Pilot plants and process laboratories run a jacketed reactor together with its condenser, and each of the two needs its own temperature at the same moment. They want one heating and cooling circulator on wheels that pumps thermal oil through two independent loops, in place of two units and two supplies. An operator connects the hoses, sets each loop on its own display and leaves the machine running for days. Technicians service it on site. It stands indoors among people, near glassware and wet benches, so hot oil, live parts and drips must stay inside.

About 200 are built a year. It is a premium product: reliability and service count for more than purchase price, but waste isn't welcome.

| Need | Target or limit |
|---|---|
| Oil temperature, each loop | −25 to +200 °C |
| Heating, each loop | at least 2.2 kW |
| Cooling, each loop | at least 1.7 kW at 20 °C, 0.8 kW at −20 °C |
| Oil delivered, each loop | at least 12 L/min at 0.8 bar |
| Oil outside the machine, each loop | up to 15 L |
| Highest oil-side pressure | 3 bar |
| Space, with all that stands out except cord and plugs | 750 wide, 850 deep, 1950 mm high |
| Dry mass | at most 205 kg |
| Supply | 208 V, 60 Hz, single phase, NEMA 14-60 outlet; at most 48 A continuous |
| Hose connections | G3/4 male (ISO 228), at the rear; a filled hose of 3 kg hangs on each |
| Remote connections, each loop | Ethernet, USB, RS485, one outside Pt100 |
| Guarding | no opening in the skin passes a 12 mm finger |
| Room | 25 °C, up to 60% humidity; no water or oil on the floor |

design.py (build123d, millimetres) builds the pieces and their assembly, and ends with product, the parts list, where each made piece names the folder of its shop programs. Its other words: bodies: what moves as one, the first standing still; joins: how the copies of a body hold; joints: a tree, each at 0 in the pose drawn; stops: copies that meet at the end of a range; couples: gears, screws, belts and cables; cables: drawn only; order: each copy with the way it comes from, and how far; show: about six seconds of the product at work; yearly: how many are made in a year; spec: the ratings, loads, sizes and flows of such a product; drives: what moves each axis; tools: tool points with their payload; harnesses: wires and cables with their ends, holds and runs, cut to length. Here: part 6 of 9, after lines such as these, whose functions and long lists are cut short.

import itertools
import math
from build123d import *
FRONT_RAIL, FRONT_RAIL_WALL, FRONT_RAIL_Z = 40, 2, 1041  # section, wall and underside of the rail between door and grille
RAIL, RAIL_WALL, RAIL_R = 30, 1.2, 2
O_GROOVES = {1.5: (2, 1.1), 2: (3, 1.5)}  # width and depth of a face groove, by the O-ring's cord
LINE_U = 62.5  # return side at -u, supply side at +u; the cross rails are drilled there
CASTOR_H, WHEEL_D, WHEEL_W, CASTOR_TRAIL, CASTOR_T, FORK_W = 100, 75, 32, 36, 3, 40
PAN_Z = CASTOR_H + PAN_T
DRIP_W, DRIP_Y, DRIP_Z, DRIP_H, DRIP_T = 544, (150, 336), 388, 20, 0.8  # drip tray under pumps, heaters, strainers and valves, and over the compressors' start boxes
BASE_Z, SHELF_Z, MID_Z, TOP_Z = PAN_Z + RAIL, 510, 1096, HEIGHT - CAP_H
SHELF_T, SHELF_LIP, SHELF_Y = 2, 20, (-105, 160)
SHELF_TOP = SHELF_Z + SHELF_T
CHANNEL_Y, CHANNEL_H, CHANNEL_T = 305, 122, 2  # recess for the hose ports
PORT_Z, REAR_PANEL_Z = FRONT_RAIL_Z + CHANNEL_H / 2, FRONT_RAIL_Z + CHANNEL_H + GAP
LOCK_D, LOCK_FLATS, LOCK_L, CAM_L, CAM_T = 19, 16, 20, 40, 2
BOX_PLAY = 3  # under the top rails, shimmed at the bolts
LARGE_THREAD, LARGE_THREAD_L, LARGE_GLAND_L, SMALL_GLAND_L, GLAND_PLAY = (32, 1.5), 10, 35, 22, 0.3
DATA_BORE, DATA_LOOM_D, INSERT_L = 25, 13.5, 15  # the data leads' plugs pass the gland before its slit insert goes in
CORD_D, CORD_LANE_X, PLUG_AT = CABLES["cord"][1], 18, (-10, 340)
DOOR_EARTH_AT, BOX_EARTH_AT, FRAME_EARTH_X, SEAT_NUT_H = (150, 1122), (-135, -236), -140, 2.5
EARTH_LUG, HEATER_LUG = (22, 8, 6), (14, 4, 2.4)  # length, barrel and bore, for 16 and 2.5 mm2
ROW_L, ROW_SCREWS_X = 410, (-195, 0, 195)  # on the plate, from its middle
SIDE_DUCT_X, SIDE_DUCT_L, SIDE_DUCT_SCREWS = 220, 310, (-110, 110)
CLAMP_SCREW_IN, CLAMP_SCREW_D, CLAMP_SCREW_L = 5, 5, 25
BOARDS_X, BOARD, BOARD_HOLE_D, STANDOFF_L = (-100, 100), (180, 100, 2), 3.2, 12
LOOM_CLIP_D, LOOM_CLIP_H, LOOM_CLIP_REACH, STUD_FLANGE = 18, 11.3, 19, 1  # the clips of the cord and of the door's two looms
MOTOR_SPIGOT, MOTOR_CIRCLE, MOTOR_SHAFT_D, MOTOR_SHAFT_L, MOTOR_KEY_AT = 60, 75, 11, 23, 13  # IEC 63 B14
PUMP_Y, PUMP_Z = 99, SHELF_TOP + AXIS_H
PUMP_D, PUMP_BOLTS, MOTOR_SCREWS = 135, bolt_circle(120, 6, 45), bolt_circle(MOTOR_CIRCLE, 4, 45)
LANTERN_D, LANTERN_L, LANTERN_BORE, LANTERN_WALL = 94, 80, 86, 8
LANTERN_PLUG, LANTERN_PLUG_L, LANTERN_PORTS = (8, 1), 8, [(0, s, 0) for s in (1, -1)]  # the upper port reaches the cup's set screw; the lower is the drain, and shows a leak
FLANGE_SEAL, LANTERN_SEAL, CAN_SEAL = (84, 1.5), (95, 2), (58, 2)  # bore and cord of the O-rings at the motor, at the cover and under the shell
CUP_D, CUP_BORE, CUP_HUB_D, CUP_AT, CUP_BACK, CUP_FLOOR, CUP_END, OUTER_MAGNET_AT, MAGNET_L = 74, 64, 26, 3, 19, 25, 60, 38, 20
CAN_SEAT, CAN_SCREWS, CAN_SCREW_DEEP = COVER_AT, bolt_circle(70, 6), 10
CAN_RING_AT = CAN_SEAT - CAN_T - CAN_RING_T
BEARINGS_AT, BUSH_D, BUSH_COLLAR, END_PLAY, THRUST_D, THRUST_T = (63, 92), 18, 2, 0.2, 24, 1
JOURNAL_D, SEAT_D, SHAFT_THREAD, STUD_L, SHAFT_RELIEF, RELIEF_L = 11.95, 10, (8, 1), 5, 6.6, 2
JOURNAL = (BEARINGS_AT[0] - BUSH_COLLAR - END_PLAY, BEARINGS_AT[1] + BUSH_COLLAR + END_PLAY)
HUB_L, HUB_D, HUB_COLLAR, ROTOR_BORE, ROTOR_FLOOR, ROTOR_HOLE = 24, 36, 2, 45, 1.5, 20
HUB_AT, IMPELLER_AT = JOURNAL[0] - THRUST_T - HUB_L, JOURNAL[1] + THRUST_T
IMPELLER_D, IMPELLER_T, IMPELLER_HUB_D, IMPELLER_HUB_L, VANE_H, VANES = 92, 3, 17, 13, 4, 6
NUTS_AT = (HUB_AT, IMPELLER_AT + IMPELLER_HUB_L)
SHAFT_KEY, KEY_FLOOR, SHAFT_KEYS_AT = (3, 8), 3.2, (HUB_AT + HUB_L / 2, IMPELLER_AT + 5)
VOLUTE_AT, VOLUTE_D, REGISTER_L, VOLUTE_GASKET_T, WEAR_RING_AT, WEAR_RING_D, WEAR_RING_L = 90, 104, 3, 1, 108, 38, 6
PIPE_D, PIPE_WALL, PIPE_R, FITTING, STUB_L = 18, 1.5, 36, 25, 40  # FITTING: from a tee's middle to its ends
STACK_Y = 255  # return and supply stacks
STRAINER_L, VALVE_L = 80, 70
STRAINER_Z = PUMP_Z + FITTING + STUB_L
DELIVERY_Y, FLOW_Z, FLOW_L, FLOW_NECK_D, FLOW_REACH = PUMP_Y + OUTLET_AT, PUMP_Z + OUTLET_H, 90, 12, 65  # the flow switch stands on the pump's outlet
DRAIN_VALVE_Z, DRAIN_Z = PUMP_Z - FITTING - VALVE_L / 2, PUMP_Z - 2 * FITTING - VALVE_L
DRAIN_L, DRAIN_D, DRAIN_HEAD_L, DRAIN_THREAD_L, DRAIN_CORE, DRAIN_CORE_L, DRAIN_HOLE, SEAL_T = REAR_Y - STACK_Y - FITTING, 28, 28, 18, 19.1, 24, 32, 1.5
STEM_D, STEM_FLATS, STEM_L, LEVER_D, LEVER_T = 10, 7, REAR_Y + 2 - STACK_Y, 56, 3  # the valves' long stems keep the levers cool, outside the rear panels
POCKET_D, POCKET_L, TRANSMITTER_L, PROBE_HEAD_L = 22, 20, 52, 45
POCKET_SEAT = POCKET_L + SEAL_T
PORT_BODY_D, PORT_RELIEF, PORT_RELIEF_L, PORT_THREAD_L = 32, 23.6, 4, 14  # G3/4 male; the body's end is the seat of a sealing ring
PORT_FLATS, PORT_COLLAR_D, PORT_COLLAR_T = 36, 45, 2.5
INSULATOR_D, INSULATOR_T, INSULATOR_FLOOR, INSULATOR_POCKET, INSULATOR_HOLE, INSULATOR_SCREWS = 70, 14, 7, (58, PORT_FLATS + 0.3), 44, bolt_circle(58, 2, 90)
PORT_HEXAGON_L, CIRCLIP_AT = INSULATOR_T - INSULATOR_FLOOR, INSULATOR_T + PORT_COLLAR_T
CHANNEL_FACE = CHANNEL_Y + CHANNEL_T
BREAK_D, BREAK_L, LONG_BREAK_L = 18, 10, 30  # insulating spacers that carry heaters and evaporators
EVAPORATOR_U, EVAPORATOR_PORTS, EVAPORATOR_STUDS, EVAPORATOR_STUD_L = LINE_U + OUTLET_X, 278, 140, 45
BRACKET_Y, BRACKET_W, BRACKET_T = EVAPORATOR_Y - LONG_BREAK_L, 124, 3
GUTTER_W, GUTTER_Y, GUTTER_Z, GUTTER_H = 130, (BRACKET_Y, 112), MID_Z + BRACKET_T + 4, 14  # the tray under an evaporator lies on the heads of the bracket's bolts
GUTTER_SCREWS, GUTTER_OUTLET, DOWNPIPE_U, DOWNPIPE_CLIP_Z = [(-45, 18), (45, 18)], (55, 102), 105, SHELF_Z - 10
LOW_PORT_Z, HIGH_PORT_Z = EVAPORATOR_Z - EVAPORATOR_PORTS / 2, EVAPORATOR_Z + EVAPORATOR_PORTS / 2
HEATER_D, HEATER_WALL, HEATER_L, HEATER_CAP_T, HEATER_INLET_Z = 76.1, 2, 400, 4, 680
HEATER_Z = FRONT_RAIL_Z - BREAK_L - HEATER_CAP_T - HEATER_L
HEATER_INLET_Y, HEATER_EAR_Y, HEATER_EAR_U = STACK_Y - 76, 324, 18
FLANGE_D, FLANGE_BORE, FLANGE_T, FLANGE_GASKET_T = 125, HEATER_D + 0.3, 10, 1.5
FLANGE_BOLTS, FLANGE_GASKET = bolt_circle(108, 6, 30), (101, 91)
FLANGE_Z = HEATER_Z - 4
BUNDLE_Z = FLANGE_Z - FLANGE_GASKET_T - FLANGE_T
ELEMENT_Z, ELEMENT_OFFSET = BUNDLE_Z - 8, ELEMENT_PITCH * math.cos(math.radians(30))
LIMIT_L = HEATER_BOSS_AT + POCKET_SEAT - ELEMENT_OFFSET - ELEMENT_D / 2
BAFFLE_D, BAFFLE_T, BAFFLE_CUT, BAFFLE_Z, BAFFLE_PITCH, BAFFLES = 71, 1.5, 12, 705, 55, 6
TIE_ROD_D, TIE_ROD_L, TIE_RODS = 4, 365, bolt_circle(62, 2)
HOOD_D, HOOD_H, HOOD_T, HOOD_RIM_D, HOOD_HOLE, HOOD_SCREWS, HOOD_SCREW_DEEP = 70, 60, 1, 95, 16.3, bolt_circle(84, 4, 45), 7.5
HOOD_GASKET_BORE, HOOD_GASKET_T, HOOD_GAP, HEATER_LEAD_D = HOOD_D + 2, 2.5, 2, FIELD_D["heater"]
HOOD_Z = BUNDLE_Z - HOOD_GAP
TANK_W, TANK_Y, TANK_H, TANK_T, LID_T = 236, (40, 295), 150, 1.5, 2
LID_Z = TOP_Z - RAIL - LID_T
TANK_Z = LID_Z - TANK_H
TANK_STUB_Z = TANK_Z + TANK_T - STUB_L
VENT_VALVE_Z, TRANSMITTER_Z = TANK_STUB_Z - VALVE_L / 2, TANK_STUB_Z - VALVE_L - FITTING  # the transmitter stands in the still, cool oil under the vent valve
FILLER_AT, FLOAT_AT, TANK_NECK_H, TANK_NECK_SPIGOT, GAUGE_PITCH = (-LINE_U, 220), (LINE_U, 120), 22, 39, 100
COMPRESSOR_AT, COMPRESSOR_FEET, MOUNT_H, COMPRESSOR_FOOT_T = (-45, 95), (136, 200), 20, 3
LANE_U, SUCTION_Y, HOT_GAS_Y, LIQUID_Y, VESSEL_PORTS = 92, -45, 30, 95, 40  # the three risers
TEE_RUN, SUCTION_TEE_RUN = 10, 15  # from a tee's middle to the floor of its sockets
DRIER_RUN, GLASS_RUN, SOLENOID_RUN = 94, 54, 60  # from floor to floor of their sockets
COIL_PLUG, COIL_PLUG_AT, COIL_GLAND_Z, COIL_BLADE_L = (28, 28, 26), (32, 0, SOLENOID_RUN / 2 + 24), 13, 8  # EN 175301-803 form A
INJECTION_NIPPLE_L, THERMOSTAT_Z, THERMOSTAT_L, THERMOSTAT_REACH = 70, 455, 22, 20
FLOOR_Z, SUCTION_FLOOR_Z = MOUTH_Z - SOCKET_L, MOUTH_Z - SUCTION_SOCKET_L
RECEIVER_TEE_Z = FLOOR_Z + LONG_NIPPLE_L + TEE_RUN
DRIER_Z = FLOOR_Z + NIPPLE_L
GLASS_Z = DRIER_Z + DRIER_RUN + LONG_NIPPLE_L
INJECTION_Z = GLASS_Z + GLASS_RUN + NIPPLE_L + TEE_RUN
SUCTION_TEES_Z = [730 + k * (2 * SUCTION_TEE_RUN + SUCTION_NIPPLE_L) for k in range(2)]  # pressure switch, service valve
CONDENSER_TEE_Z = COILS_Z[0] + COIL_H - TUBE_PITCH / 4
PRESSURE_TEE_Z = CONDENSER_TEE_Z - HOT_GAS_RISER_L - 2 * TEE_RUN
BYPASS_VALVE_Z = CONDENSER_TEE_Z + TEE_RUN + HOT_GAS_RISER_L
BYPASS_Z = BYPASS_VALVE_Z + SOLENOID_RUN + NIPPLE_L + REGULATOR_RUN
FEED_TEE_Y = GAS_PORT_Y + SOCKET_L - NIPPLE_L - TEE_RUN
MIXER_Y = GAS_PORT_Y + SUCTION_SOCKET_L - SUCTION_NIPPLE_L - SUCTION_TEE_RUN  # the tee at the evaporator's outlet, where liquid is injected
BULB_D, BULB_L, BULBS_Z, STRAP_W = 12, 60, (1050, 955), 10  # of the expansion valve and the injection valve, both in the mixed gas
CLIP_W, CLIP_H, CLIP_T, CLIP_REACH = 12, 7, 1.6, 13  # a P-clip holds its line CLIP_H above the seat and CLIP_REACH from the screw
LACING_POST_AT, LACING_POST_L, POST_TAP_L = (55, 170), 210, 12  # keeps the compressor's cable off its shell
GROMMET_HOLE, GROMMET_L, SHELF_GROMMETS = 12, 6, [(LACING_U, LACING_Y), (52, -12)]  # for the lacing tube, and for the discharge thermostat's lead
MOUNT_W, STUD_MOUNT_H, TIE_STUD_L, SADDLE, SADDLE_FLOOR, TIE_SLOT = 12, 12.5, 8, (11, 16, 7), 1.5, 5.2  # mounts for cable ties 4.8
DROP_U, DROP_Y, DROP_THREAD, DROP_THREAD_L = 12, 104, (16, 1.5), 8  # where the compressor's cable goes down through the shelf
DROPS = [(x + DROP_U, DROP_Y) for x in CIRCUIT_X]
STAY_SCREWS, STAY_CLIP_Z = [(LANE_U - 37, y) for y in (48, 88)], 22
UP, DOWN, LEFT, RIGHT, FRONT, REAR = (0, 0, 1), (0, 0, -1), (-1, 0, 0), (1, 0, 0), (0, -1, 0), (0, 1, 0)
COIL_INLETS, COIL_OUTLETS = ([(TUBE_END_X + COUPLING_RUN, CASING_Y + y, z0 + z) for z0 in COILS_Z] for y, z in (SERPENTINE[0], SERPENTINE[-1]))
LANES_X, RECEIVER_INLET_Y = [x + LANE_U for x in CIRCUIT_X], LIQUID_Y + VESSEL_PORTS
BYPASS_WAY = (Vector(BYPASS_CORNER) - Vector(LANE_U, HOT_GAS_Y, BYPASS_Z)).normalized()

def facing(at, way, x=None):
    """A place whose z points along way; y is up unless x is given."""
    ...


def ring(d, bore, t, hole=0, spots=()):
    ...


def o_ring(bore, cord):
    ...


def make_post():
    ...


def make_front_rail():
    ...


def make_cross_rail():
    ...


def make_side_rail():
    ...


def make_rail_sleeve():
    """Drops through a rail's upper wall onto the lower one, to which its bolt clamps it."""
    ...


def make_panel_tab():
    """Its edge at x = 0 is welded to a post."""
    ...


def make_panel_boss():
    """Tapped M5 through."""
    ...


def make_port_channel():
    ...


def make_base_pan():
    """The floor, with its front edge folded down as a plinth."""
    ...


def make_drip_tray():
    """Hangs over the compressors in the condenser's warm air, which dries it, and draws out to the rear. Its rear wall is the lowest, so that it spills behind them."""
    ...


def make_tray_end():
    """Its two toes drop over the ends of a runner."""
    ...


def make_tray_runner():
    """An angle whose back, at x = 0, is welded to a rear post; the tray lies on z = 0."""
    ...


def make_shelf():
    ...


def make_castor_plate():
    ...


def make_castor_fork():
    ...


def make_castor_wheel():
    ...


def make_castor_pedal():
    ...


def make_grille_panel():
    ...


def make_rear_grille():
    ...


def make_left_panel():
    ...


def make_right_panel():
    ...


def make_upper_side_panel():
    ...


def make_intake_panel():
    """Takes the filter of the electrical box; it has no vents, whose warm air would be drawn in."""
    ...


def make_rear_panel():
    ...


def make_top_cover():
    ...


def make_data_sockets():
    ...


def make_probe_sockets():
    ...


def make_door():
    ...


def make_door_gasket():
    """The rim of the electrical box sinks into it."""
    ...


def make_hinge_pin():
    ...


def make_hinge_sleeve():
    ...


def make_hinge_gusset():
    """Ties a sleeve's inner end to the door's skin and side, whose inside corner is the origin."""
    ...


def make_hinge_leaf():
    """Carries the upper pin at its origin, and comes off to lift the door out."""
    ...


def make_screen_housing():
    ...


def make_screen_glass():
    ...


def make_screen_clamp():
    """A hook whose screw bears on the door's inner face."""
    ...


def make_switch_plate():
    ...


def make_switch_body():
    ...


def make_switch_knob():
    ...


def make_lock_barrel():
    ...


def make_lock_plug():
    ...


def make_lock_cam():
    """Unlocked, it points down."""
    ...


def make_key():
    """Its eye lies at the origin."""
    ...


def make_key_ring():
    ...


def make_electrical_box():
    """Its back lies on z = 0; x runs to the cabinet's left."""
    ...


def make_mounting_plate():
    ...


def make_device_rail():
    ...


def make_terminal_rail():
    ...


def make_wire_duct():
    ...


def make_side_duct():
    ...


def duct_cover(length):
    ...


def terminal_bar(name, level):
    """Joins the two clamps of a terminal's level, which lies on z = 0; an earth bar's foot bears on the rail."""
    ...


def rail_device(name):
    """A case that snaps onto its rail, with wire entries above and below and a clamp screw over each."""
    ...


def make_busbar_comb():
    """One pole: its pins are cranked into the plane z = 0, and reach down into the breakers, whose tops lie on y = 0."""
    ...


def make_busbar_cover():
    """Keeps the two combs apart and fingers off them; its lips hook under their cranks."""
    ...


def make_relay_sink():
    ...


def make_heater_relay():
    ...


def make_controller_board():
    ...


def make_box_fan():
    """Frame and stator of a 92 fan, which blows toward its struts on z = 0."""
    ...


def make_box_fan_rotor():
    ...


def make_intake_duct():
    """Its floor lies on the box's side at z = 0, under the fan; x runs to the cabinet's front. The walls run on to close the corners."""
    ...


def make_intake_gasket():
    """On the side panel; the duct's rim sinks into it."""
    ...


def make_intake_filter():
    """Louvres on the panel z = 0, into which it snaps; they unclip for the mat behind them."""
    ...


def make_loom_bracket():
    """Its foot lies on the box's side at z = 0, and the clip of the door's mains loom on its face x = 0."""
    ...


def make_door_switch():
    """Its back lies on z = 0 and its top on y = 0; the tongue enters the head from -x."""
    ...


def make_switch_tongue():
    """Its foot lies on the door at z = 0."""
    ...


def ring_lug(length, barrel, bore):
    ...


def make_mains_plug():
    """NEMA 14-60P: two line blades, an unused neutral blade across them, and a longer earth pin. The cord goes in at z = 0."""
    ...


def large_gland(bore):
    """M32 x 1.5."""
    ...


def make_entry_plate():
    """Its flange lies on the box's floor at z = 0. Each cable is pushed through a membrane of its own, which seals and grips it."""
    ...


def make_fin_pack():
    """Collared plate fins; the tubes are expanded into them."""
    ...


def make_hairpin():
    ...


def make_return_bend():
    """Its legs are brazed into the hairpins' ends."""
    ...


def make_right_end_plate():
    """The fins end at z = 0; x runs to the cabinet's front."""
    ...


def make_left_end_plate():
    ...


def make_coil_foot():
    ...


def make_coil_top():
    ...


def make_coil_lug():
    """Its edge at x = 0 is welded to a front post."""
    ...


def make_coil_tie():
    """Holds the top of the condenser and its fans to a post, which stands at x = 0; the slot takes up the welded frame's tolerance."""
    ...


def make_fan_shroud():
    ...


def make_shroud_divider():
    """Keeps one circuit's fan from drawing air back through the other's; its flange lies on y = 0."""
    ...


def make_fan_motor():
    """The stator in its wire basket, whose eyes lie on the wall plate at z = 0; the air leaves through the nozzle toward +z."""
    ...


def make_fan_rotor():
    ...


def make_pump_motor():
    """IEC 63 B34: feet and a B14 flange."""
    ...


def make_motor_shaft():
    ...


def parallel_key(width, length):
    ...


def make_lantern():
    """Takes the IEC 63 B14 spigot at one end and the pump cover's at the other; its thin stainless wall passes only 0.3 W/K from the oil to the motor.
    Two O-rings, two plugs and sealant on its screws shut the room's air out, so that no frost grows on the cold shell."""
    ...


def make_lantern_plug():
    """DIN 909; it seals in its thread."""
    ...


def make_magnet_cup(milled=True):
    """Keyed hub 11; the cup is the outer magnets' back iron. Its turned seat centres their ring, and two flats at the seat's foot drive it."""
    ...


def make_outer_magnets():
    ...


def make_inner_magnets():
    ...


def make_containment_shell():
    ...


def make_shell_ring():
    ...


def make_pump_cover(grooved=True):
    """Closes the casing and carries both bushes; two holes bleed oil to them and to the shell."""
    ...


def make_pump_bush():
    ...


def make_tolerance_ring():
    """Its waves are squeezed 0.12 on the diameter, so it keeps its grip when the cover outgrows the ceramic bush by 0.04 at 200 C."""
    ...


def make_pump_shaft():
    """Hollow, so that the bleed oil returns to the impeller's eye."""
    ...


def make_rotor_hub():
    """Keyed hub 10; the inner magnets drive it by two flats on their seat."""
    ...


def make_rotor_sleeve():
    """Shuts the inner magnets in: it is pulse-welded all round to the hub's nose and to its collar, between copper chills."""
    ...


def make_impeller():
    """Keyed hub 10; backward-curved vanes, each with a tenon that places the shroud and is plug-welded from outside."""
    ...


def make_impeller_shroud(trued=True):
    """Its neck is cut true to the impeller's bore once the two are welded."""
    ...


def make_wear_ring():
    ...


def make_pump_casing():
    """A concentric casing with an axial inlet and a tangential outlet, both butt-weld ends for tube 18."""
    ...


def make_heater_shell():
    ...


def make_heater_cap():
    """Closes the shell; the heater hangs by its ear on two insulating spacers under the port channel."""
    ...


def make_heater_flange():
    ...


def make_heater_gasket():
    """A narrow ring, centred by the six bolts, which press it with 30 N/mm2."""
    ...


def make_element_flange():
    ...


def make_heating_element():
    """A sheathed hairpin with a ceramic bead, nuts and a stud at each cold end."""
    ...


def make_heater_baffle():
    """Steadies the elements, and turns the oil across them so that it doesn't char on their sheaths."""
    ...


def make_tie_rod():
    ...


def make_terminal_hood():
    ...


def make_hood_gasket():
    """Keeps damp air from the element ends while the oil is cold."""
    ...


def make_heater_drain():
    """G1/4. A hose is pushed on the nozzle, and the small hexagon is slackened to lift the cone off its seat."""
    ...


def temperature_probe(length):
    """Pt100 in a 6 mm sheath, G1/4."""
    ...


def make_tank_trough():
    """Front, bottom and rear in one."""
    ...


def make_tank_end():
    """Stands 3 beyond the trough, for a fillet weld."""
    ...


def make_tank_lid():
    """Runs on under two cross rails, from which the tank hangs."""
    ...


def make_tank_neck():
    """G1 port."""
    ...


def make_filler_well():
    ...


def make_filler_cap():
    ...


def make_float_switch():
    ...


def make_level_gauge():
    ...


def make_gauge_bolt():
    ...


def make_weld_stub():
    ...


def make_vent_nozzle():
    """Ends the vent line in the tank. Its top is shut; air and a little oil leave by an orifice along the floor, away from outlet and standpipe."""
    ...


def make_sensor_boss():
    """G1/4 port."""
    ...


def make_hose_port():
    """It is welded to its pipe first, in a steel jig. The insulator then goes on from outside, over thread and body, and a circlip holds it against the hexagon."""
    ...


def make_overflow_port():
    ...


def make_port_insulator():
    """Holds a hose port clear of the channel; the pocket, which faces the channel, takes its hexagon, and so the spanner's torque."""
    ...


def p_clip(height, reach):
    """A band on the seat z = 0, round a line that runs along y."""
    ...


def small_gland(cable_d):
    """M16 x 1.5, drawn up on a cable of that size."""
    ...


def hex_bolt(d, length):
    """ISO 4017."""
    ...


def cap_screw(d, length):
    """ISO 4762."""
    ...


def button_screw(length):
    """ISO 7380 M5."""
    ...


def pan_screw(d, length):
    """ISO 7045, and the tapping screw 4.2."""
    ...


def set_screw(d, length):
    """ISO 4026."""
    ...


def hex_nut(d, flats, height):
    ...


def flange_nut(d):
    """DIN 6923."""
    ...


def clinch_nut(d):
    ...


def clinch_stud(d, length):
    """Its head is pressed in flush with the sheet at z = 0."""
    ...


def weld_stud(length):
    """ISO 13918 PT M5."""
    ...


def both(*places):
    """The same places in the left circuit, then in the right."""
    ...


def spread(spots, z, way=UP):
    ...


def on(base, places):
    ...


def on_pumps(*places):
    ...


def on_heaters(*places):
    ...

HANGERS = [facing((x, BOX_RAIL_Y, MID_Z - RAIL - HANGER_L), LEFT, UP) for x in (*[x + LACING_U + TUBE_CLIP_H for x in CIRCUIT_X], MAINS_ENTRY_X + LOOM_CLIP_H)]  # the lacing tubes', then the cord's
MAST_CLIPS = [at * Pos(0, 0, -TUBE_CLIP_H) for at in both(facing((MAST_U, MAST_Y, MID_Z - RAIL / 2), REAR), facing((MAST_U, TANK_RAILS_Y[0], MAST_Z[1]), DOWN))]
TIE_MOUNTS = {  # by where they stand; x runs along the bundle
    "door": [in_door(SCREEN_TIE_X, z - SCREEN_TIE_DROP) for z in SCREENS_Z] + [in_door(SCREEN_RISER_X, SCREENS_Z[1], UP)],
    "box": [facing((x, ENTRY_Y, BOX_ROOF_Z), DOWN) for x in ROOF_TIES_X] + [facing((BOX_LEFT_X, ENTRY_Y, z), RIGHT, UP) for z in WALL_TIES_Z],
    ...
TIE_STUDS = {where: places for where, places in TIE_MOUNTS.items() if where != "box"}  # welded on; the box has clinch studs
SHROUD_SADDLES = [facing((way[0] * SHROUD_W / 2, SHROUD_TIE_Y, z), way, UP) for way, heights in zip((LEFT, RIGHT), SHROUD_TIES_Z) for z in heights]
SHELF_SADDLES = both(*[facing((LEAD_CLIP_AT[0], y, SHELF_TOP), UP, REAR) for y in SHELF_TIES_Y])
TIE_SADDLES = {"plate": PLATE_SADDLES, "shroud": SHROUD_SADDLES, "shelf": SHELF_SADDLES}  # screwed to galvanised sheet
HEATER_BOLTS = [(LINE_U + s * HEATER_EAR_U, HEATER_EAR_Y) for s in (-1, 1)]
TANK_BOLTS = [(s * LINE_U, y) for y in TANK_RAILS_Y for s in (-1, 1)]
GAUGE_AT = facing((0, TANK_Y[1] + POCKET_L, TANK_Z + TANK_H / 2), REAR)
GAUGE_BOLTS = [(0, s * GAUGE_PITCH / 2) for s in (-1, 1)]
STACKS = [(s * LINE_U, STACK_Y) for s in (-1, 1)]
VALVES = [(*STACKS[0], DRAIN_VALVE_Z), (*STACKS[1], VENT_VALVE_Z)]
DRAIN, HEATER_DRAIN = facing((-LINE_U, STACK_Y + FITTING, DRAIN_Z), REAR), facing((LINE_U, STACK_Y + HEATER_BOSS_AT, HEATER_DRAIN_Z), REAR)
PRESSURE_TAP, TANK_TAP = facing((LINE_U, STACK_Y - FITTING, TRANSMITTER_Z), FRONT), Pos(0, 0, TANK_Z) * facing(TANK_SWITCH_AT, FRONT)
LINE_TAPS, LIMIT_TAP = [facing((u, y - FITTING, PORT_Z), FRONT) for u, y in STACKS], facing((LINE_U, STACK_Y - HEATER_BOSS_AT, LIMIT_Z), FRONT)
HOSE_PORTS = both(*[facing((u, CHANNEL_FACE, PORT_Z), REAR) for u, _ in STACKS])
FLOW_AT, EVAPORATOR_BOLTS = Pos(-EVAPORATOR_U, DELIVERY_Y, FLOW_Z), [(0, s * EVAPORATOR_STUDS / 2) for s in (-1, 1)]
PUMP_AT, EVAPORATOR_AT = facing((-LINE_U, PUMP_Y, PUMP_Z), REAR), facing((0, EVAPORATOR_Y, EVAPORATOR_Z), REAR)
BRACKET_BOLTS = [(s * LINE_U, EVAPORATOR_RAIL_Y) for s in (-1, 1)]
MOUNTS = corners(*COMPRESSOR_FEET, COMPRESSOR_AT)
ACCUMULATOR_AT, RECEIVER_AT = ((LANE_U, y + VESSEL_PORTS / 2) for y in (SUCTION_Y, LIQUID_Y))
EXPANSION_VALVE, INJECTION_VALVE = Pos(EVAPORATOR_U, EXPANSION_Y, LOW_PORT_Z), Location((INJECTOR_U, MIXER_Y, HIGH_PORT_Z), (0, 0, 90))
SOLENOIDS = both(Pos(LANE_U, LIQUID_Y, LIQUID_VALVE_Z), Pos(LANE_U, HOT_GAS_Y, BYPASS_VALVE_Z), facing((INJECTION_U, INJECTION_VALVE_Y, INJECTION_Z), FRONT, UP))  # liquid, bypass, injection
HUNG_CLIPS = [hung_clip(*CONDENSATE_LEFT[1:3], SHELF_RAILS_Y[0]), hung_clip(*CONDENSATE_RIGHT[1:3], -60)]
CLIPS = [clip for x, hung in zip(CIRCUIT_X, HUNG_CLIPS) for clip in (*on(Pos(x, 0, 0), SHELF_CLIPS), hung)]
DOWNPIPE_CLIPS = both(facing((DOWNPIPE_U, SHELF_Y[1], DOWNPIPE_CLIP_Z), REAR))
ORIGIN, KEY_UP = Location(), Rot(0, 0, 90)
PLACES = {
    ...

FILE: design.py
    "Lantern seal": on_pumps(Pos(0, 0, LANTERN_L - O_GROOVES[LANTERN_SEAL[1]][1] / 2)),
    "Lantern plug": on_pumps(*[facing((0, 0, MOTOR_KEY_AT), way) * Pos(0, 0, LANTERN_D / 2 + 2) for way in LANTERN_PORTS]),
    "Shell screw": on_pumps(*spread(CAN_SCREWS, CAN_RING_AT, DOWN)),
    "Pump bush": on_pumps(Pos(0, 0, BEARINGS_AT[0]), facing((0, 0, BEARINGS_AT[1]), DOWN)),
    "Tolerance ring": on_pumps(Pos(0, 0, BEARINGS_AT[0] + 1), facing((0, 0, BEARINGS_AT[1] - 1), DOWN)),
    "Thrust washer": on_pumps(facing((0, 0, JOURNAL[0]), DOWN), Pos(0, 0, JOURNAL[1])),
    "Shaft key": on_pumps(*[Pos(0, KEY_FLOOR, z) for z in SHAFT_KEYS_AT]),
    "Shaft nut": on_pumps(facing((0, 0, NUTS_AT[0]), DOWN), Pos(0, 0, NUTS_AT[1])),
    "Rotor hub": on_pumps(Pos(0, 0, HUB_AT) * KEY_UP),
    "Inner magnets": on_pumps(Pos(0, 0, HUB_AT + (HUB_L - MAGNET_L) / 2) * KEY_UP),
    "Rotor sleeve": on_pumps(Pos(0, 0, HUB_AT)),
    "Impeller": on_pumps(Pos(0, 0, IMPELLER_AT) * KEY_UP),
    "Impeller shroud": on_pumps(Pos(0, 0, IMPELLER_AT + IMPELLER_T + VANE_H) * KEY_UP),
    "Wear ring": on_pumps(Pos(0, 0, WEAR_RING_AT)),
    "Casing gasket": on_pumps(Pos(0, 0, VOLUTE_AT - VOLUTE_GASKET_T)),
    "Casing bolt": on_pumps(*spread(PUMP_BOLTS, LANTERN_L - LANTERN_WALL, DOWN)),
    # heaters
    "Heater shell": on_heaters(Pos(0, 0, HEATER_Z)),
    "Heater cap": on_heaters(Pos(0, 0, HEATER_Z + HEATER_L)),
    "Heater flange": on_heaters(Pos(0, 0, FLANGE_Z)),
    "Heater gasket": on_heaters(Pos(0, 0, FLANGE_Z - FLANGE_GASKET_T)),
    "Element flange": on_heaters(Pos(0, 0, BUNDLE_Z)),
    "Heating element": on_heaters(*[Rot(0, 0, a) * Pos(0, ELEMENT_OFFSET, ELEMENT_Z) for a in (-60, 60, 180)]),
    "Limit sensor": both(LIMIT_TAP * Pos(0, 0, POCKET_SEAT)),
    "Flange bolt": on_heaters(*spread(FLANGE_BOLTS, BUNDLE_Z, DOWN)),
    "Terminal hood": on_heaters(Pos(0, 0, HOOD_Z)),
    "Hood gasket": on_heaters(Pos(0, 0, HOOD_Z + (HOOD_GAP - HOOD_GASKET_T) / 2)),
    "Hood gland": on_heaters(facing((0, 0, HOOD_Z - HOOD_H), DOWN)),
    "Hood gland nut": on_heaters(Pos(0, 0, HOOD_Z - HOOD_H + HOOD_T)),
    "Hood screw": on_heaters(*spread(HOOD_SCREWS, HOOD_Z - HOOD_T, DOWN)),
    "Heater bolt": both(*spread(HEATER_BOLTS, HEATER_Z + HEATER_L, DOWN)),
    "Heater nut": both(*spread(HEATER_BOLTS, FRONT_RAIL_Z + CHANNEL_T)),
    "Insulating spacer": both(*spread(HEATER_BOLTS, FRONT_RAIL_Z - BREAK_L)),
    "Heater lagging": on_heaters(ORIGIN),
    "Heater baffle": on_heaters(*[Location((0, 0, BAFFLE_Z + k * BAFFLE_PITCH), (0, 0, 180 * k)) for k in range(BAFFLES)]),
    "Tie rod": on_heaters(*spread(TIE_RODS, BUNDLE_Z + FLANGE_T)),
    "Sealing ring": both(*[tap * Pos(0, 0, POCKET_L) for tap in (HEATER_DRAIN, PRESSURE_TAP, LIMIT_TAP, *LINE_TAPS, TANK_TAP)]),
    "Heater drain": both(HEATER_DRAIN * Pos(0, 0, POCKET_SEAT)),
    # tanks
    "Tank trough": both(Pos(0, 0, TANK_Z)),
    "Tank end": both(*[facing((way[0] * TANK_W / 2, sum(TANK_Y) / 2, TANK_Z), way) for way in (LEFT, RIGHT)]),
    "Tank lid": both(Pos(0, 0, LID_Z)),
    "Tank neck": both(*spread([FILLER_AT, FLOAT_AT], LID_Z + LID_T)),
    "Filler well": both(Pos(*FILLER_AT, LID_Z + LID_T)),
    "Filler cap": both(Pos(*FILLER_AT, LID_Z + LID_T + TANK_NECK_H)),
    "Float switch": both(Pos(*FLOAT_AT, LID_Z + LID_T + TANK_NECK_H)),
    "Level gauge": both(GAUGE_AT),
    "Tank thermostat": both(TANK_TAP * Pos(0, 0, POCKET_SEAT)),
    "Vent nozzle": both(Pos(*STACKS[1], TANK_STUB_Z)),
    "Gauge bolt": both(*on(GAUGE_AT, spread(GAUGE_BOLTS, 20))),
    "Tank bolt": both(*spread(TANK_BOLTS, TOP_Z)),
    "Tank nut": both(*spread(TANK_BOLTS, LID_Z, DOWN)),
    # oil pipes; the stubs stand at the heater's inlet, under the tank and under the strainer
    "Weld stub": both(facing((LINE_U, HEATER_INLET_Y, HEATER_INLET_Z), REAR), Pos(*STACKS[0], TANK_STUB_Z), Pos(*STACKS[0], PUMP_Z + FITTING)),
    "Sensor boss": both(*LINE_TAPS, *on(GAUGE_AT, spread(GAUGE_BOLTS, -POCKET_L)), PRESSURE_TAP, HEATER_DRAIN, LIMIT_TAP, TANK_TAP),
    "Pressure transmitter": both(PRESSURE_TAP * Pos(0, 0, POCKET_SEAT)),
    "Line sensor": both(*[tap * Pos(0, 0, POCKET_SEAT) for tap in LINE_TAPS]),
    **dict.fromkeys(("Hose port", "Port lagging"), HOSE_PORTS),
    "Port insulator": [at * facing((0, 0, INSULATOR_T), DOWN) for at in HOSE_PORTS],
    "Port collar": [at * Pos(0, 0, INSULATOR_T) for at in HOSE_PORTS],
    "Port circlip": [at * Pos(0, 0, CIRCLIP_AT) for at in HOSE_PORTS],
    "Insulator screw": [at * spot for at in HOSE_PORTS for spot in spread(INSULATOR_SCREWS, INSULATOR_T)],
    "Insulator nut": [at * spot for at in HOSE_PORTS for spot in spread(INSULATOR_SCREWS, -CHANNEL_T, DOWN)],
    "Overflow port": both(facing((0, CHANNEL_FACE, PORT_Z), REAR)),
    "Flow switch": both(FLOW_AT),
    "Expansion joint": both(Pos(*STACKS[0], STRAINER_Z + STRAINER_L), FLOW_AT * Pos(0, 0, FLOW_L)),
    "Weld tee": both(Pos(*STACKS[0], PUMP_Z), Pos(*STACKS[1], TRANSMITTER_Z)),
    "Weld elbow": both(Pos(*STACKS[0], DRAIN_Z), Pos(0, STACK_Y, PORT_Z)),
    "Drain port": both(DRAIN),
    "Drain seal": both(DRAIN * Pos(0, 0, DRAIN_L)),
    "Drain plug": both(DRAIN * Pos(0, 0, DRAIN_L + SEAL_T)),
    "Standpipe": both(Pos(0, STACK_Y, TANK_STUB_Z)),
    "Overflow pipe": both(Pos(LINE_U, 0, 0)),
    "Weld cross": both(*spread(STACKS, PORT_Z)),
    "Strainer": both(Pos(*STACKS[0], STRAINER_Z)),
    "Valve body": both(*[Pos(*at) for at in VALVES]),
    **{name: both(*[facing(at, REAR) * Pos(0, 0, z) for at in VALVES]) for name, z in (("Valve ball", 0), ("Valve lever", STEM_L), ("Lever nut", STEM_L + LEVER_T))},
    **{name: both(ORIGIN) for name in ("Delivery pipe", "Transfer pipe", "Supply pipe", "Return pipe", "Expansion pipe", "Vent pipe", "Pump lagging", "Transfer lagging", "Return lagging")},
    # evaporators
    "Evaporator": both(EVAPORATOR_AT),
    "Evaporator bracket": both(Pos(0, BRACKET_Y, MID_Z)),
    "Evaporator spacer": both(*on(EVAPORATOR_AT, spread(EVAPORATOR_BOLTS, 0, DOWN))),
    "Evaporator nut": both(*on(EVAPORATOR_AT, spread(EVAPORATOR_BOLTS, -LONG_BREAK_L - BRACKET_T, DOWN))),
    "Evaporator tray": both(Pos(0, 0, GUTTER_Z)),
    "Tray side": both(*[facing((way[0] * GUTTER_W / 2, sum(GUTTER_Y) / 2, GUTTER_Z), way) for way in (LEFT, RIGHT)]),
    "Tray screw": both(*[facing((x, BRACKET_Y + DRIP_T, GUTTER_Z + z), REAR) for x, z in GUTTER_SCREWS]),
    "Tray nut": both(*[facing((x, BRACKET_Y - BRACKET_T, GUTTER_Z + z), FRONT) for x, z in GUTTER_SCREWS]),
    "Downpipe": both(ORIGIN),
    "Bracket bolt": both(*spread(BRACKET_BOLTS, MID_Z + BRACKET_T)),
    "Bracket nut": both(*spread(BRACKET_BOLTS, MID_Z - RAIL, DOWN)),
    # refrigeration
    "Compressor": both(Pos(*COMPRESSOR_AT, PAN_Z + MOUNT_H)),
    "Compressor mount": both(*spread(MOUNTS, PAN_Z)),
    "Mount bolt": both(*spread(MOUNTS, CASTOR_H, DOWN)),
    "Mount nut": both(*spread(MOUNTS, PAN_Z + MOUNT_H + COMPRESSOR_FOOT_T)),
    "Receiver": both(Pos(*RECEIVER_AT, PAN_Z)),
    "Accumulator": both(Pos(*ACCUMULATOR_AT, PAN_Z)),
    "Vessel nut": both(*spread([RECEIVER_AT, ACCUMULATOR_AT], CASTOR_H, DOWN)),
    "Drier": both(Pos(LANE_U, LIQUID_Y, DRIER_Z)),
    "Sight glass": both(Pos(LANE_U, LIQUID_Y, GLASS_Z)),
    "Solenoid valve": SOLENOIDS,
    "Solenoid coil": SOLENOIDS,
    "Coil plug": [at * Pos(COIL_PLUG_AT) for at in SOLENOIDS],
    "Plug screw": [at * Pos(COIL_PLUG_AT) * Pos(0, 0, COIL_PLUG[2]) for at in SOLENOIDS],
    "Expansion valve": both(EXPANSION_VALVE),
    "Injection valve": both(INJECTION_VALVE),
    "Injection nipple": both(facing((EVAPORATOR_U + TEE_RUN, MIXER_Y, HIGH_PORT_Z), RIGHT)),
    "Valve bulb": both(*[Pos(LANE_U, SUCTION_Y, z) for z in BULBS_Z]),
    "Discharge thermostat": both(Pos(LANE_U, HOT_GAS_Y, THERMOSTAT_Z)),
    # tees over the receiver, for the injection, for the pressure switch, to the condenser and before the evaporator
    "Copper tee": both(facing((LANE_U, RECEIVER_INLET_Y, RECEIVER_TEE_Z), RIGHT, DOWN), Pos(LANE_U, LIQUID_Y, INJECTION_Z), facing((LANE_U, HOT_GAS_Y, PRESSURE_TEE_Z), UP, LEFT),
                       Pos(LANE_U, HOT_GAS_Y, CONDENSER_TEE_Z), facing((EVAPORATOR_U, FEED_TEE_Y, LOW_PORT_Z), REAR, UP)),
    "Suction tee": both(*[facing((LANE_U, SUCTION_Y, z), UP, LEFT) for z in SUCTION_TEES_Z], facing((EVAPORATOR_U, MIXER_Y, HIGH_PORT_Z), REAR, RIGHT)),
    "Coupling": [facing(at, LEFT) for ends in zip(COIL_INLETS, COIL_OUTLETS) for at in ends],
    "High pressure switch": both(facing((LANE_U - TEE_RUN, HOT_GAS_Y, PRESSURE_TEE_Z), LEFT)),
    "Low pressure switch": both(facing((LANE_U - TEE_RUN, SUCTION_Y, SUCTION_TEES_Z[0]), LEFT)),
    "Service valve": both(facing((LANE_U - TEE_RUN, RECEIVER_INLET_Y, RECEIVER_TEE_Z), LEFT), facing((LANE_U - TEE_RUN, SUCTION_Y, SUCTION_TEES_Z[1]), LEFT)),
    "Nipple": both(Pos(LANE_U, LIQUID_Y, FLOOR_Z), Pos(LANE_U, LIQUID_Y, GLASS_Z + GLASS_RUN),
                   *[facing((EVAPORATOR_U, FEED_TEE_Y + way[1] * TEE_RUN, LOW_PORT_Z), way) for way in (FRONT, REAR)], Pos(LANE_U, HOT_GAS_Y, BYPASS_VALVE_Z + SOLENOID_RUN)),
    "Long nipple": both(Pos(LANE_U, RECEIVER_INLET_Y, FLOOR_Z), Pos(LANE_U, LIQUID_Y, DRIER_Z + DRIER_RUN), Pos(LANE_U, LIQUID_Y, INJECTION_Z + TEE_RUN)),
    "Hot gas riser": both(*[Pos(LANE_U, HOT_GAS_Y, z + TEE_RUN) for z in (PRESSURE_TEE_Z, CONDENSER_TEE_Z)]),
    "Suction riser": both(Pos(LANE_U, SUCTION_Y, SUCTION_FLOOR_Z)),
    "Suction nipple": both(Pos(LANE_U, SUCTION_Y, SUCTION_TEES_Z[0] + SUCTION_TEE_RUN), facing((EVAPORATOR_U, MIXER_Y + SUCTION_TEE_RUN, HIGH_PORT_Z), REAR)),
    "Bypass regulator": both(facing((LANE_U, HOT_GAS_Y, BYPASS_Z), UP, tuple(BYPASS_WAY))),
    "Riser lagging": both(Pos(LANE_U, SUCTION_Y, 0)),
    "Accumulator lagging": both(Pos(*ACCUMULATOR_AT, PAN_Z)),
    **{name: both(ORIGIN) for name in ("Discharge line", "Suction loop", "Suction line", "Liquid line", "Bypass line", "Injection bend", "Injection line", "Evaporator lagging", "Loop lagging")},
    **{name: [ORIGIN] for name in ("Left hot gas line", "Right hot gas line", "Left condensate line", "Right condensate line")},
    # what carries the cables and lines
    "Loom hanger": HANGERS,
    "Loom grommet": both(*spread(SHELF_GROMMETS, SHELF_TOP)),
    "Lacing tube": both(ORIGIN),
    "Lacing mast": both(ORIGIN),
    "Lacing post": both(Pos(*LACING_POST_AT, PAN_Z)),
    "Post screw": both(facing((*LACING_POST_AT, CASTOR_H), DOWN)),
    "Tube clip": [hanger * Pos(-CLIP_REACH, 0) for hanger in HANGERS[:2]] + MAST_CLIPS,
    "Mast stud": [clip * Pos(CLIP_REACH, 0, -STUD_FLANGE) for clip in MAST_CLIPS],
    "Mast nut": [clip * Pos(CLIP_REACH, 0, CLIP_T) for clip in MAST_CLIPS],
    "Tie stud": sum(TIE_STUDS.values(), []),
    "Tie mount": sum(TIE_MOUNTS.values(), []),
    "Tie saddle": sum(TIE_SADDLES.values(), []),
    "Saddle screw": [saddle * Pos(0, 0, SADDLE_FLOOR) for saddle in SHROUD_SADDLES + SHELF_SADDLES],
    "Shelf gland": spread(DROPS, SHELF_TOP),
    "Shelf gland nut": spread(DROPS, SHELF_Z, DOWN),
    "Riser stay": both(Pos(0, 0, SHELF_TOP)),
    "Stay screw": both(*spread(STAY_SCREWS, SHELF_TOP + SHELF_T)),
    "Line hanger": HUNG_CLIPS,
    "Line clip": CLIPS + DOWNPIPE_CLIPS,
    "Clip liner": [clip * facing((0, -CLIP_W / 2, CLIP_H), REAR) for clip in CLIPS + DOWNPIPE_CLIPS],
    "Clip screw": [clip * Pos(CLIP_REACH, 0, CLIP_T) for clip in CLIPS],
    "Clip stud": [clip * Pos(CLIP_REACH, 0, -SHELF_T) for clip in DOWNPIPE_CLIPS],
    "Clip nut": [clip * Pos(CLIP_REACH, 0, CLIP_T) for clip in DOWNPIPE_CLIPS],
}


def placed(name, piece):
    return [at * piece for at in PLACES[name]]


if __name__ == "__main__":
    assembly = Compound(children=[
        *placed("Post", make_post()),  # Post
        *placed("Front rail", make_front_rail()),  # Front rail
        *placed("Cross rail", make_cross_rail()),  # Cross rail
        *placed("Side rail", make_side_rail()),  # Side rail
        *placed("Rail sleeve", make_rail_sleeve()),  # Rail sleeve
        *placed("Port channel", make_port_channel()),  # Port channel
        *placed("Panel tab", make_panel_tab()),  # Panel tab
        *placed("Panel boss", make_panel_boss()),  # Panel boss
        *placed("Leaf stud", weld_stud(10)),  # Leaf stud
        *placed("Base pan", make_base_pan()),  # Base pan
        *placed("Shelf", make_shelf()),  # Shelf
        *placed("Pan bolt", hex_bolt(6, 45)),  # Pan bolt
        *placed("Pan nut", flange_nut(6)),  # Pan nut
        *placed("Shelf bolt", hex_bolt(6, 45)),  # Shelf bolt
        *placed("Shelf nut", flange_nut(6)),  # Shelf nut
        *placed("Castor plate", make_castor_plate()),  # Castor plate
        *placed("Castor fork", make_castor_fork()),  # Castor fork
        *placed("Castor wheel", make_castor_wheel()),  # Castor wheel
        *placed("Brake castor plate", make_castor_plate()),  # Brake castor plate
        *placed("Brake castor fork", make_castor_fork()),  # Brake castor fork
        *placed("Brake castor wheel", make_castor_wheel()),  # Brake castor wheel
        *placed("Castor pedal", make_castor_pedal()),  # Castor pedal
        *placed("Castor bolt", hex_bolt(8, 14)),  # Castor bolt
        *placed("Castor stud", clinch_stud(8, 15)),  # Castor stud
        *placed("Castor nut", hex_nut(8, 13, 6.8)),  # Castor nut
        *placed("Drip tray", make_drip_tray()),  # Drip tray
        *placed("Tray end", make_tray_end()),  # Tray end
        *placed("Tray runner", make_tray_runner()),  # Tray runner
        *placed("Grille panel", make_grille_panel()),  # Grille panel
        *placed("Rear grille", make_rear_grille()),  # Rear grille
        *placed("Left panel", make_left_panel()),  # Left panel
        *placed("Right panel", make_right_panel()),  # Right panel
        *placed("Upper side panel", make_upper_side_panel()),  # Upper side panel
        *placed("Intake panel", make_intake_panel()),  # Intake panel
        *placed("Intake gasket", make_intake_gasket()),  # Intake gasket
        *placed("Intake filter", make_intake_filter()),  # Intake filter
        *placed("Rear panel", make_rear_panel()),  # Rear panel
        *placed("Top cover", make_top_cover()),  # Top cover
        *placed("Panel screw", button_screw(10)),  # Panel screw
        *placed("Data sockets", make_data_sockets()),  # Data sockets
        *placed("Probe sockets", make_probe_sockets()),  # Probe sockets
        *placed("Socket screw", pan_screw(4.2, 9.5)),  # Socket screw
        *placed("Door", make_door()),  # Door
        *placed("Door gasket", make_door_gasket()),  # Door gasket
        *placed("Hinge pin", make_hinge_pin()),  # Hinge pin
        *placed("Hinge sleeve", make_hinge_sleeve()),  # Hinge sleeve
        *placed("Hinge gusset", make_hinge_gusset()),  # Hinge gusset
        *placed("Hinge leaf", make_hinge_leaf()),  # Hinge leaf
        *placed("Leaf nut", flange_nut(5)),  # Leaf nut
        *placed("Earth stud", weld_stud(12)),  # Earth stud
        *placed("Earth seat nut", hex_nut(5, 8, SEAT_NUT_H)),  # Earth seat nut
        *placed("Earth lug", ring_lug(*EARTH_LUG)),  # Earth lug
        *placed("Heater earth lug", ring_lug(*HEATER_LUG)),  # Heater earth lug
        *placed("Earth nut", flange_nut(5)),  # Earth nut
        *placed("Screen housing", make_screen_housing()),  # Screen housing
        *placed("Screen glass", make_screen_glass()),  # Screen glass
        *placed("Screen clamp", make_screen_clamp()),  # Screen clamp
        *placed("Switch plate", make_switch_plate()),  # Switch plate
        *placed("Switch body", make_switch_body()),  # Switch body
        *placed("Switch knob", make_switch_knob()),  # Switch knob
        *placed("Switch screw", pan_screw(4, 12)),  # Switch screw
        *placed("Lock barrel", make_lock_barrel()),  # Lock barrel
        *placed("Lock plug", make_lock_plug()),  # Lock plug
        *placed("Lock cam", make_lock_cam()),  # Lock cam
        *placed("Cam screw", pan_screw(4, 6)),  # Cam screw

        *placed("Lock nut", hex_nut(LOCK_D, 22, 3)),  # Lock nut
        *placed("Key", make_key()),  # Key
        *placed("Key ring", make_key_ring()),  # Key ring
        *placed("Switch tongue", make_switch_tongue()),  # Switch tongue
        *placed("Tongue stud", weld_stud(10)),  # Tongue stud
        *placed("Tongue nut", flange_nut(5)),  # Tongue nut
        *placed("Loom bracket", make_loom_bracket()),  # Loom bracket
        *placed("Bracket stud", clinch_stud(5, 10)),  # Bracket stud
        *placed("Loom stud", weld_stud(10)),  # Loom stud
        *placed("Loom nut", flange_nut(5)),  # Loom nut
        *placed("Loom screw", pan_screw(4.2, 9.5)),  # Loom screw
        *placed("Loom clip", p_clip(LOOM_CLIP_H, LOOM_CLIP_REACH)),  # Loom clip
        *placed("Loom clip liner", ring(2 * LOOM_CLIP_H - CLIP_T, LOOM_CLIP_D, CLIP_W)),  # Loom clip liner
        *placed("Electrical box", make_electrical_box()),  # Electrical box
        *placed("Box bolt", hex_bolt(6, 45)),  # Box bolt
        *placed("Box nut", flange_nut(6)),  # Box nut
        *placed("Box shim", ring(24, 6.4, BOX_PLAY)),  # Box shim
        *placed("Box fan", make_box_fan()),  # Box fan
        *placed("Box fan rotor", make_box_fan_rotor()),  # Box fan rotor
        *placed("Box fan screw", pan_screw(4, 30)),  # Box fan screw
        *placed("Box fan nut", clinch_nut(4)),  # Box fan nut
        *placed("Box gland", small_gland(6.8)),  # Box gland
        *placed("Box gland nut", hex_nut(DROP_THREAD[0], 22, 5)),  # Box gland nut
        *placed("Intake duct", make_intake_duct()),  # Intake duct
        *placed("Door switch", make_door_switch()),  # Door switch
        *placed("Door switch screw", pan_screw(4, 35)),  # Door switch screw
        *placed("Door switch nut", clinch_nut(4)),  # Door switch nut
        *placed("Cable gland", large_gland(CORD_D + 0.1)),  # Cable gland
        *placed("Data gland", large_gland(DATA_BORE)),  # Data gland
        *placed("Data gland insert", ring(DATA_BORE, DATA_LOOM_D, INSERT_L)),  # Data gland insert
        *placed("Entry plate", make_entry_plate()),  # Entry plate
        *placed("Gland nut", hex_nut(LARGE_THREAD[0], 41, 7)),  # Gland nut
        *placed("Mains plug", make_mains_plug()),  # Mains plug
        *placed("Mounting plate", make_mounting_plate()),  # Mounting plate
        *placed("Plate screw", button_screw(10)),  # Plate screw
        *placed("Device rail", make_device_rail()),  # Device rail
        *placed("Terminal rail", make_terminal_rail()),  # Terminal rail
        *placed("Wire duct", make_wire_duct()),  # Wire duct
        *placed("Duct cover", duct_cover(ROW_L)),  # Duct cover
        *placed("Side duct", make_side_duct()),  # Side duct
        *placed("Side duct cover", duct_cover(SIDE_DUCT_L)),  # Side duct cover
        *placed("Rail screw", pan_screw(4.2, 9.5)),  # Rail screw
        *placed("Main breaker", rail_device("Main breaker")),  # Main breaker
        *placed("Load breaker", rail_device("Load breaker")),  # Load breaker
        *placed("Light breaker", rail_device("Light breaker")),  # Light breaker
        *placed("Pump overload", rail_device("Pump overload")),  # Pump overload
        *placed("Compressor overload", rail_device("Compressor overload")),  # Compressor overload
        *placed("Busbar comb", make_busbar_comb()),  # Busbar comb
        *placed("Busbar cover", make_busbar_cover()),  # Busbar cover
        *placed("Busbar screw", set_screw(CLAMP_SCREW_D, CLAMP_SCREW_L)),  # Busbar screw
        *placed("Contactor", rail_device("Contactor")),  # Contactor
        *placed("Control supply", rail_device("Control supply")),  # Control supply
        *placed("Limiter", rail_device("Limiter")),  # Limiter
        *placed("Terminal", rail_device("Terminal")),  # Terminal
        *placed("Mains terminal", rail_device("Mains terminal")),  # Mains terminal
        *placed("Earth terminal", rail_device("Earth terminal")),  # Earth terminal
        *placed("Signal terminal", rail_device("Signal terminal")),  # Signal terminal
        *placed("Terminal earth bar", terminal_bar("Terminal", 0)),  # Terminal earth bar
        *placed("Terminal bar", terminal_bar("Terminal", 1)),  # Terminal bar
        *placed("Signal bar", terminal_bar("Signal terminal", 0)),  # Signal bar
        *placed("Sensor terminal", rail_device("Sensor terminal")),  # Sensor terminal
        *placed("Screen bar", terminal_bar("Sensor terminal", 0)),  # Screen bar
        *placed("Sensor bar", terminal_bar("Sensor terminal", 1)),  # Sensor bar
        *placed("Mains bar", terminal_bar("Mains terminal", 0)),  # Mains bar
        *placed("Earth bar", terminal_bar("Earth terminal", 0)),  # Earth bar
        *placed("End stop", rail_device("End stop")),  # End stop
        *placed("Relay sink", make_relay_sink()),  # Relay sink
        *placed("Heater relay", make_heater_relay()),  # Heater relay
        *placed("Relay screw", pan_screw(4, 12)),  # Relay screw
        *placed("Controller board", make_controller_board()),  # Controller board
        *placed("Board standoff", ring(4.2, 3, STANDOFF_L)),  # Board standoff
        *placed("Board screw", pan_screw(3, 6)),  # Board screw
        *placed("Fin pack", make_fin_pack()),  # Fin pack
        *placed("Hairpin", make_hairpin()),  # Hairpin
        *placed("Return bend", make_return_bend()),  # Return bend
        *placed("Right end plate", make_right_end_plate()),  # Right end plate
        *placed("Left end plate", make_left_end_plate()),  # Left end plate
        *placed("Coil foot", make_coil_foot()),  # Coil foot
        *placed("Coil top", make_coil_top()),  # Coil top
        *placed("Fan shroud", make_fan_shroud()),  # Fan shroud
        *placed("Shroud divider", make_shroud_divider()),  # Shroud divider
        *placed("Divider screw", pan_screw(4.2, 9.5)),  # Divider screw
        *placed("Casing screw", pan_screw(4.2, 9.5)),  # Casing screw
        *placed("Coil bolt", hex_bolt(6, 45)),  # Coil bolt
        *placed("Coil nut", flange_nut(6)),  # Coil nut
        *placed("Coil lug", make_coil_lug()),  # Coil lug
        *placed("Coil tie", make_coil_tie()),  # Coil tie
        *placed("Tie screw", pan_screw(4.2, 9.5)),  # Tie screw
        *placed("Tie bolt", hex_bolt(6, 16)),  # Tie bolt
        *placed("Tie nut", flange_nut(6)),  # Tie nut
        *placed("Fan motor", make_fan_motor()),  # Fan motor
        *placed("Fan rotor", make_fan_rotor()),  # Fan rotor
        *placed("Clinch nut", clinch_nut(6)),  # Clinch nut
        *placed("Fan bolt", hex_bolt(6, 12)),  # Fan bolt
        *placed("Pump motor", make_pump_motor()),  # Pump motor
        *placed("Motor shaft", make_motor_shaft()),  # Motor shaft
        *placed("Motor key", parallel_key(4, 16)),  # Motor key
        *placed("Motor bolt", hex_bolt(6, 20)),  # Motor bolt
        *placed("Motor nut", flange_nut(6)),  # Motor nut
        *placed("Lantern", make_lantern()),  # Lantern
        *placed("Lantern screw", cap_screw(5, 16)),  # Lantern screw
        *placed("Flange seal", o_ring(*FLANGE_SEAL)),  # Flange seal
        *placed("Lantern seal", o_ring(*LANTERN_SEAL)),  # Lantern seal
        *placed("Lantern plug", make_lantern_plug()),  # Lantern plug
        *placed("Magnet cup", make_magnet_cup()),  # Magnet cup
        *placed("Outer magnets", make_outer_magnets()),  # Outer magnets
        *placed("Set screw", set_screw(4, 6)),  # Set screw
        *placed("Containment shell", make_containment_shell()),  # Containment shell
        *placed("Shell ring", make_shell_ring()),  # Shell ring
        *placed("Shell gasket", o_ring(*CAN_SEAL)),  # Shell gasket
        *placed("Shell screw", cap_screw(4, 12)),  # Shell screw
        *placed("Pump cover", make_pump_cover()),  # Pump cover
        *placed("Pump bush", make_pump_bush()),  # Pump bush
        *placed("Tolerance ring", make_tolerance_ring()),  # Tolerance ring
        *placed("Pump shaft", make_pump_shaft()),  # Pump shaft
        *placed("Thrust washer", ring(THRUST_D, SEAT_D + 0.05, THRUST_T)),  # Thrust washer
        *placed("Shaft key", parallel_key(*SHAFT_KEY)),  # Shaft key
        *placed("Shaft nut", hex_nut(8, 13, 4)),  # Shaft nut
        *placed("Rotor hub", make_rotor_hub()),  # Rotor hub
        *placed("Inner magnets", make_inner_magnets()),  # Inner magnets
        *placed("Rotor sleeve", make_rotor_sleeve()),  # Rotor sleeve
        *placed("Impeller", make_impeller()),  # Impeller
        *placed("Impeller shroud", make_impeller_shroud()),  # Impeller shroud
        *placed("Wear ring", make_wear_ring()),  # Wear ring
        *placed("Pump casing", make_pump_casing()),  # Pump casing
        *placed("Casing gasket", ring(VOLUTE_D + 9, VOLUTE_D, VOLUTE_GASKET_T)),  # Casing gasket
        *placed("Casing bolt", cap_screw(6, 30)),  # Casing bolt
        *placed("Heater shell", make_heater_shell()),  # Heater shell
        *placed("Heater cap", make_heater_cap()),  # Heater cap
        *placed("Heater flange", make_heater_flange()),  # Heater flange
        *placed("Heater gasket", make_heater_gasket()),  # Heater gasket
        *placed("Element flange", make_element_flange()),  # Element flange
        *placed("Heating element", make_heating_element()),  # Heating element
        *placed("Heater baffle", make_heater_baffle()),  # Heater baffle
        *placed("Tie rod", make_tie_rod()),  # Tie rod
        *placed("Limit sensor", temperature_probe(LIMIT_L)),  # Limit sensor
        *placed("Flange bolt", hex_bolt(6, 20)),  # Flange bolt
        *placed("Terminal hood", make_terminal_hood()),  # Terminal hood
        *placed("Hood gasket", make_hood_gasket()),  # Hood gasket
        *placed("Hood gland", small_gland(HEATER_LEAD_D)),  # Hood gland
        *placed("Hood gland nut", hex_nut(DROP_THREAD[0], 19, 3)),  # Hood gland nut
        *placed("Hood screw", pan_screw(4, 8)),  # Hood screw
        *placed("Heater bolt", hex_bolt(6, 25)),  # Heater bolt
        *placed("Heater nut", flange_nut(6)),  # Heater nut
        *placed("Insulating spacer", ring(BREAK_D, 6.5, BREAK_L)),  # Insulating spacer
        *placed("Heater drain", make_heater_drain()),  # Heater drain
        *placed("Sealing ring", ring(18, 13.5, SEAL_T)),  # Sealing ring
        *placed("Tank trough", make_tank_trough()),  # Tank trough
        *placed("Tank end", make_tank_end()),  # Tank end
        *placed("Tank lid", make_tank_lid()),  # Tank lid
        *placed("Tank neck", make_tank_neck()),  # Tank neck
        *placed("Filler well", make_filler_well()),  # Filler well
        *placed("Filler cap", make_filler_cap()),  # Filler cap
        *placed("Float switch", make_float_switch()),  # Float switch
        *placed("Level gauge", make_level_gauge()),  # Level gauge
        *placed("Tank thermostat", temperature_probe(35)),  # Tank thermostat
        *placed("Vent nozzle", make_vent_nozzle()),  # Vent nozzle
        *placed("Gauge bolt", make_gauge_bolt()),  # Gauge bolt
        *placed("Tank bolt", hex_bolt(6, 45)),  # Tank bolt
        *placed("Tank nut", flange_nut(6)),  # Tank nut
        *placed("Weld stub", make_weld_stub()),  # Weld stub
        *placed("Sensor boss", make_sensor_boss()),  # Sensor boss
        *placed("Hose port", make_hose_port()),  # Hose port
        *placed("Overflow port", make_overflow_port()),  # Overflow port
        *placed("Port insulator", make_port_insulator()),  # Port insulator
        *placed("Port collar", ring(PORT_COLLAR_D, PORT_BODY_D + 0.1, PORT_COLLAR_T)),  # Port collar
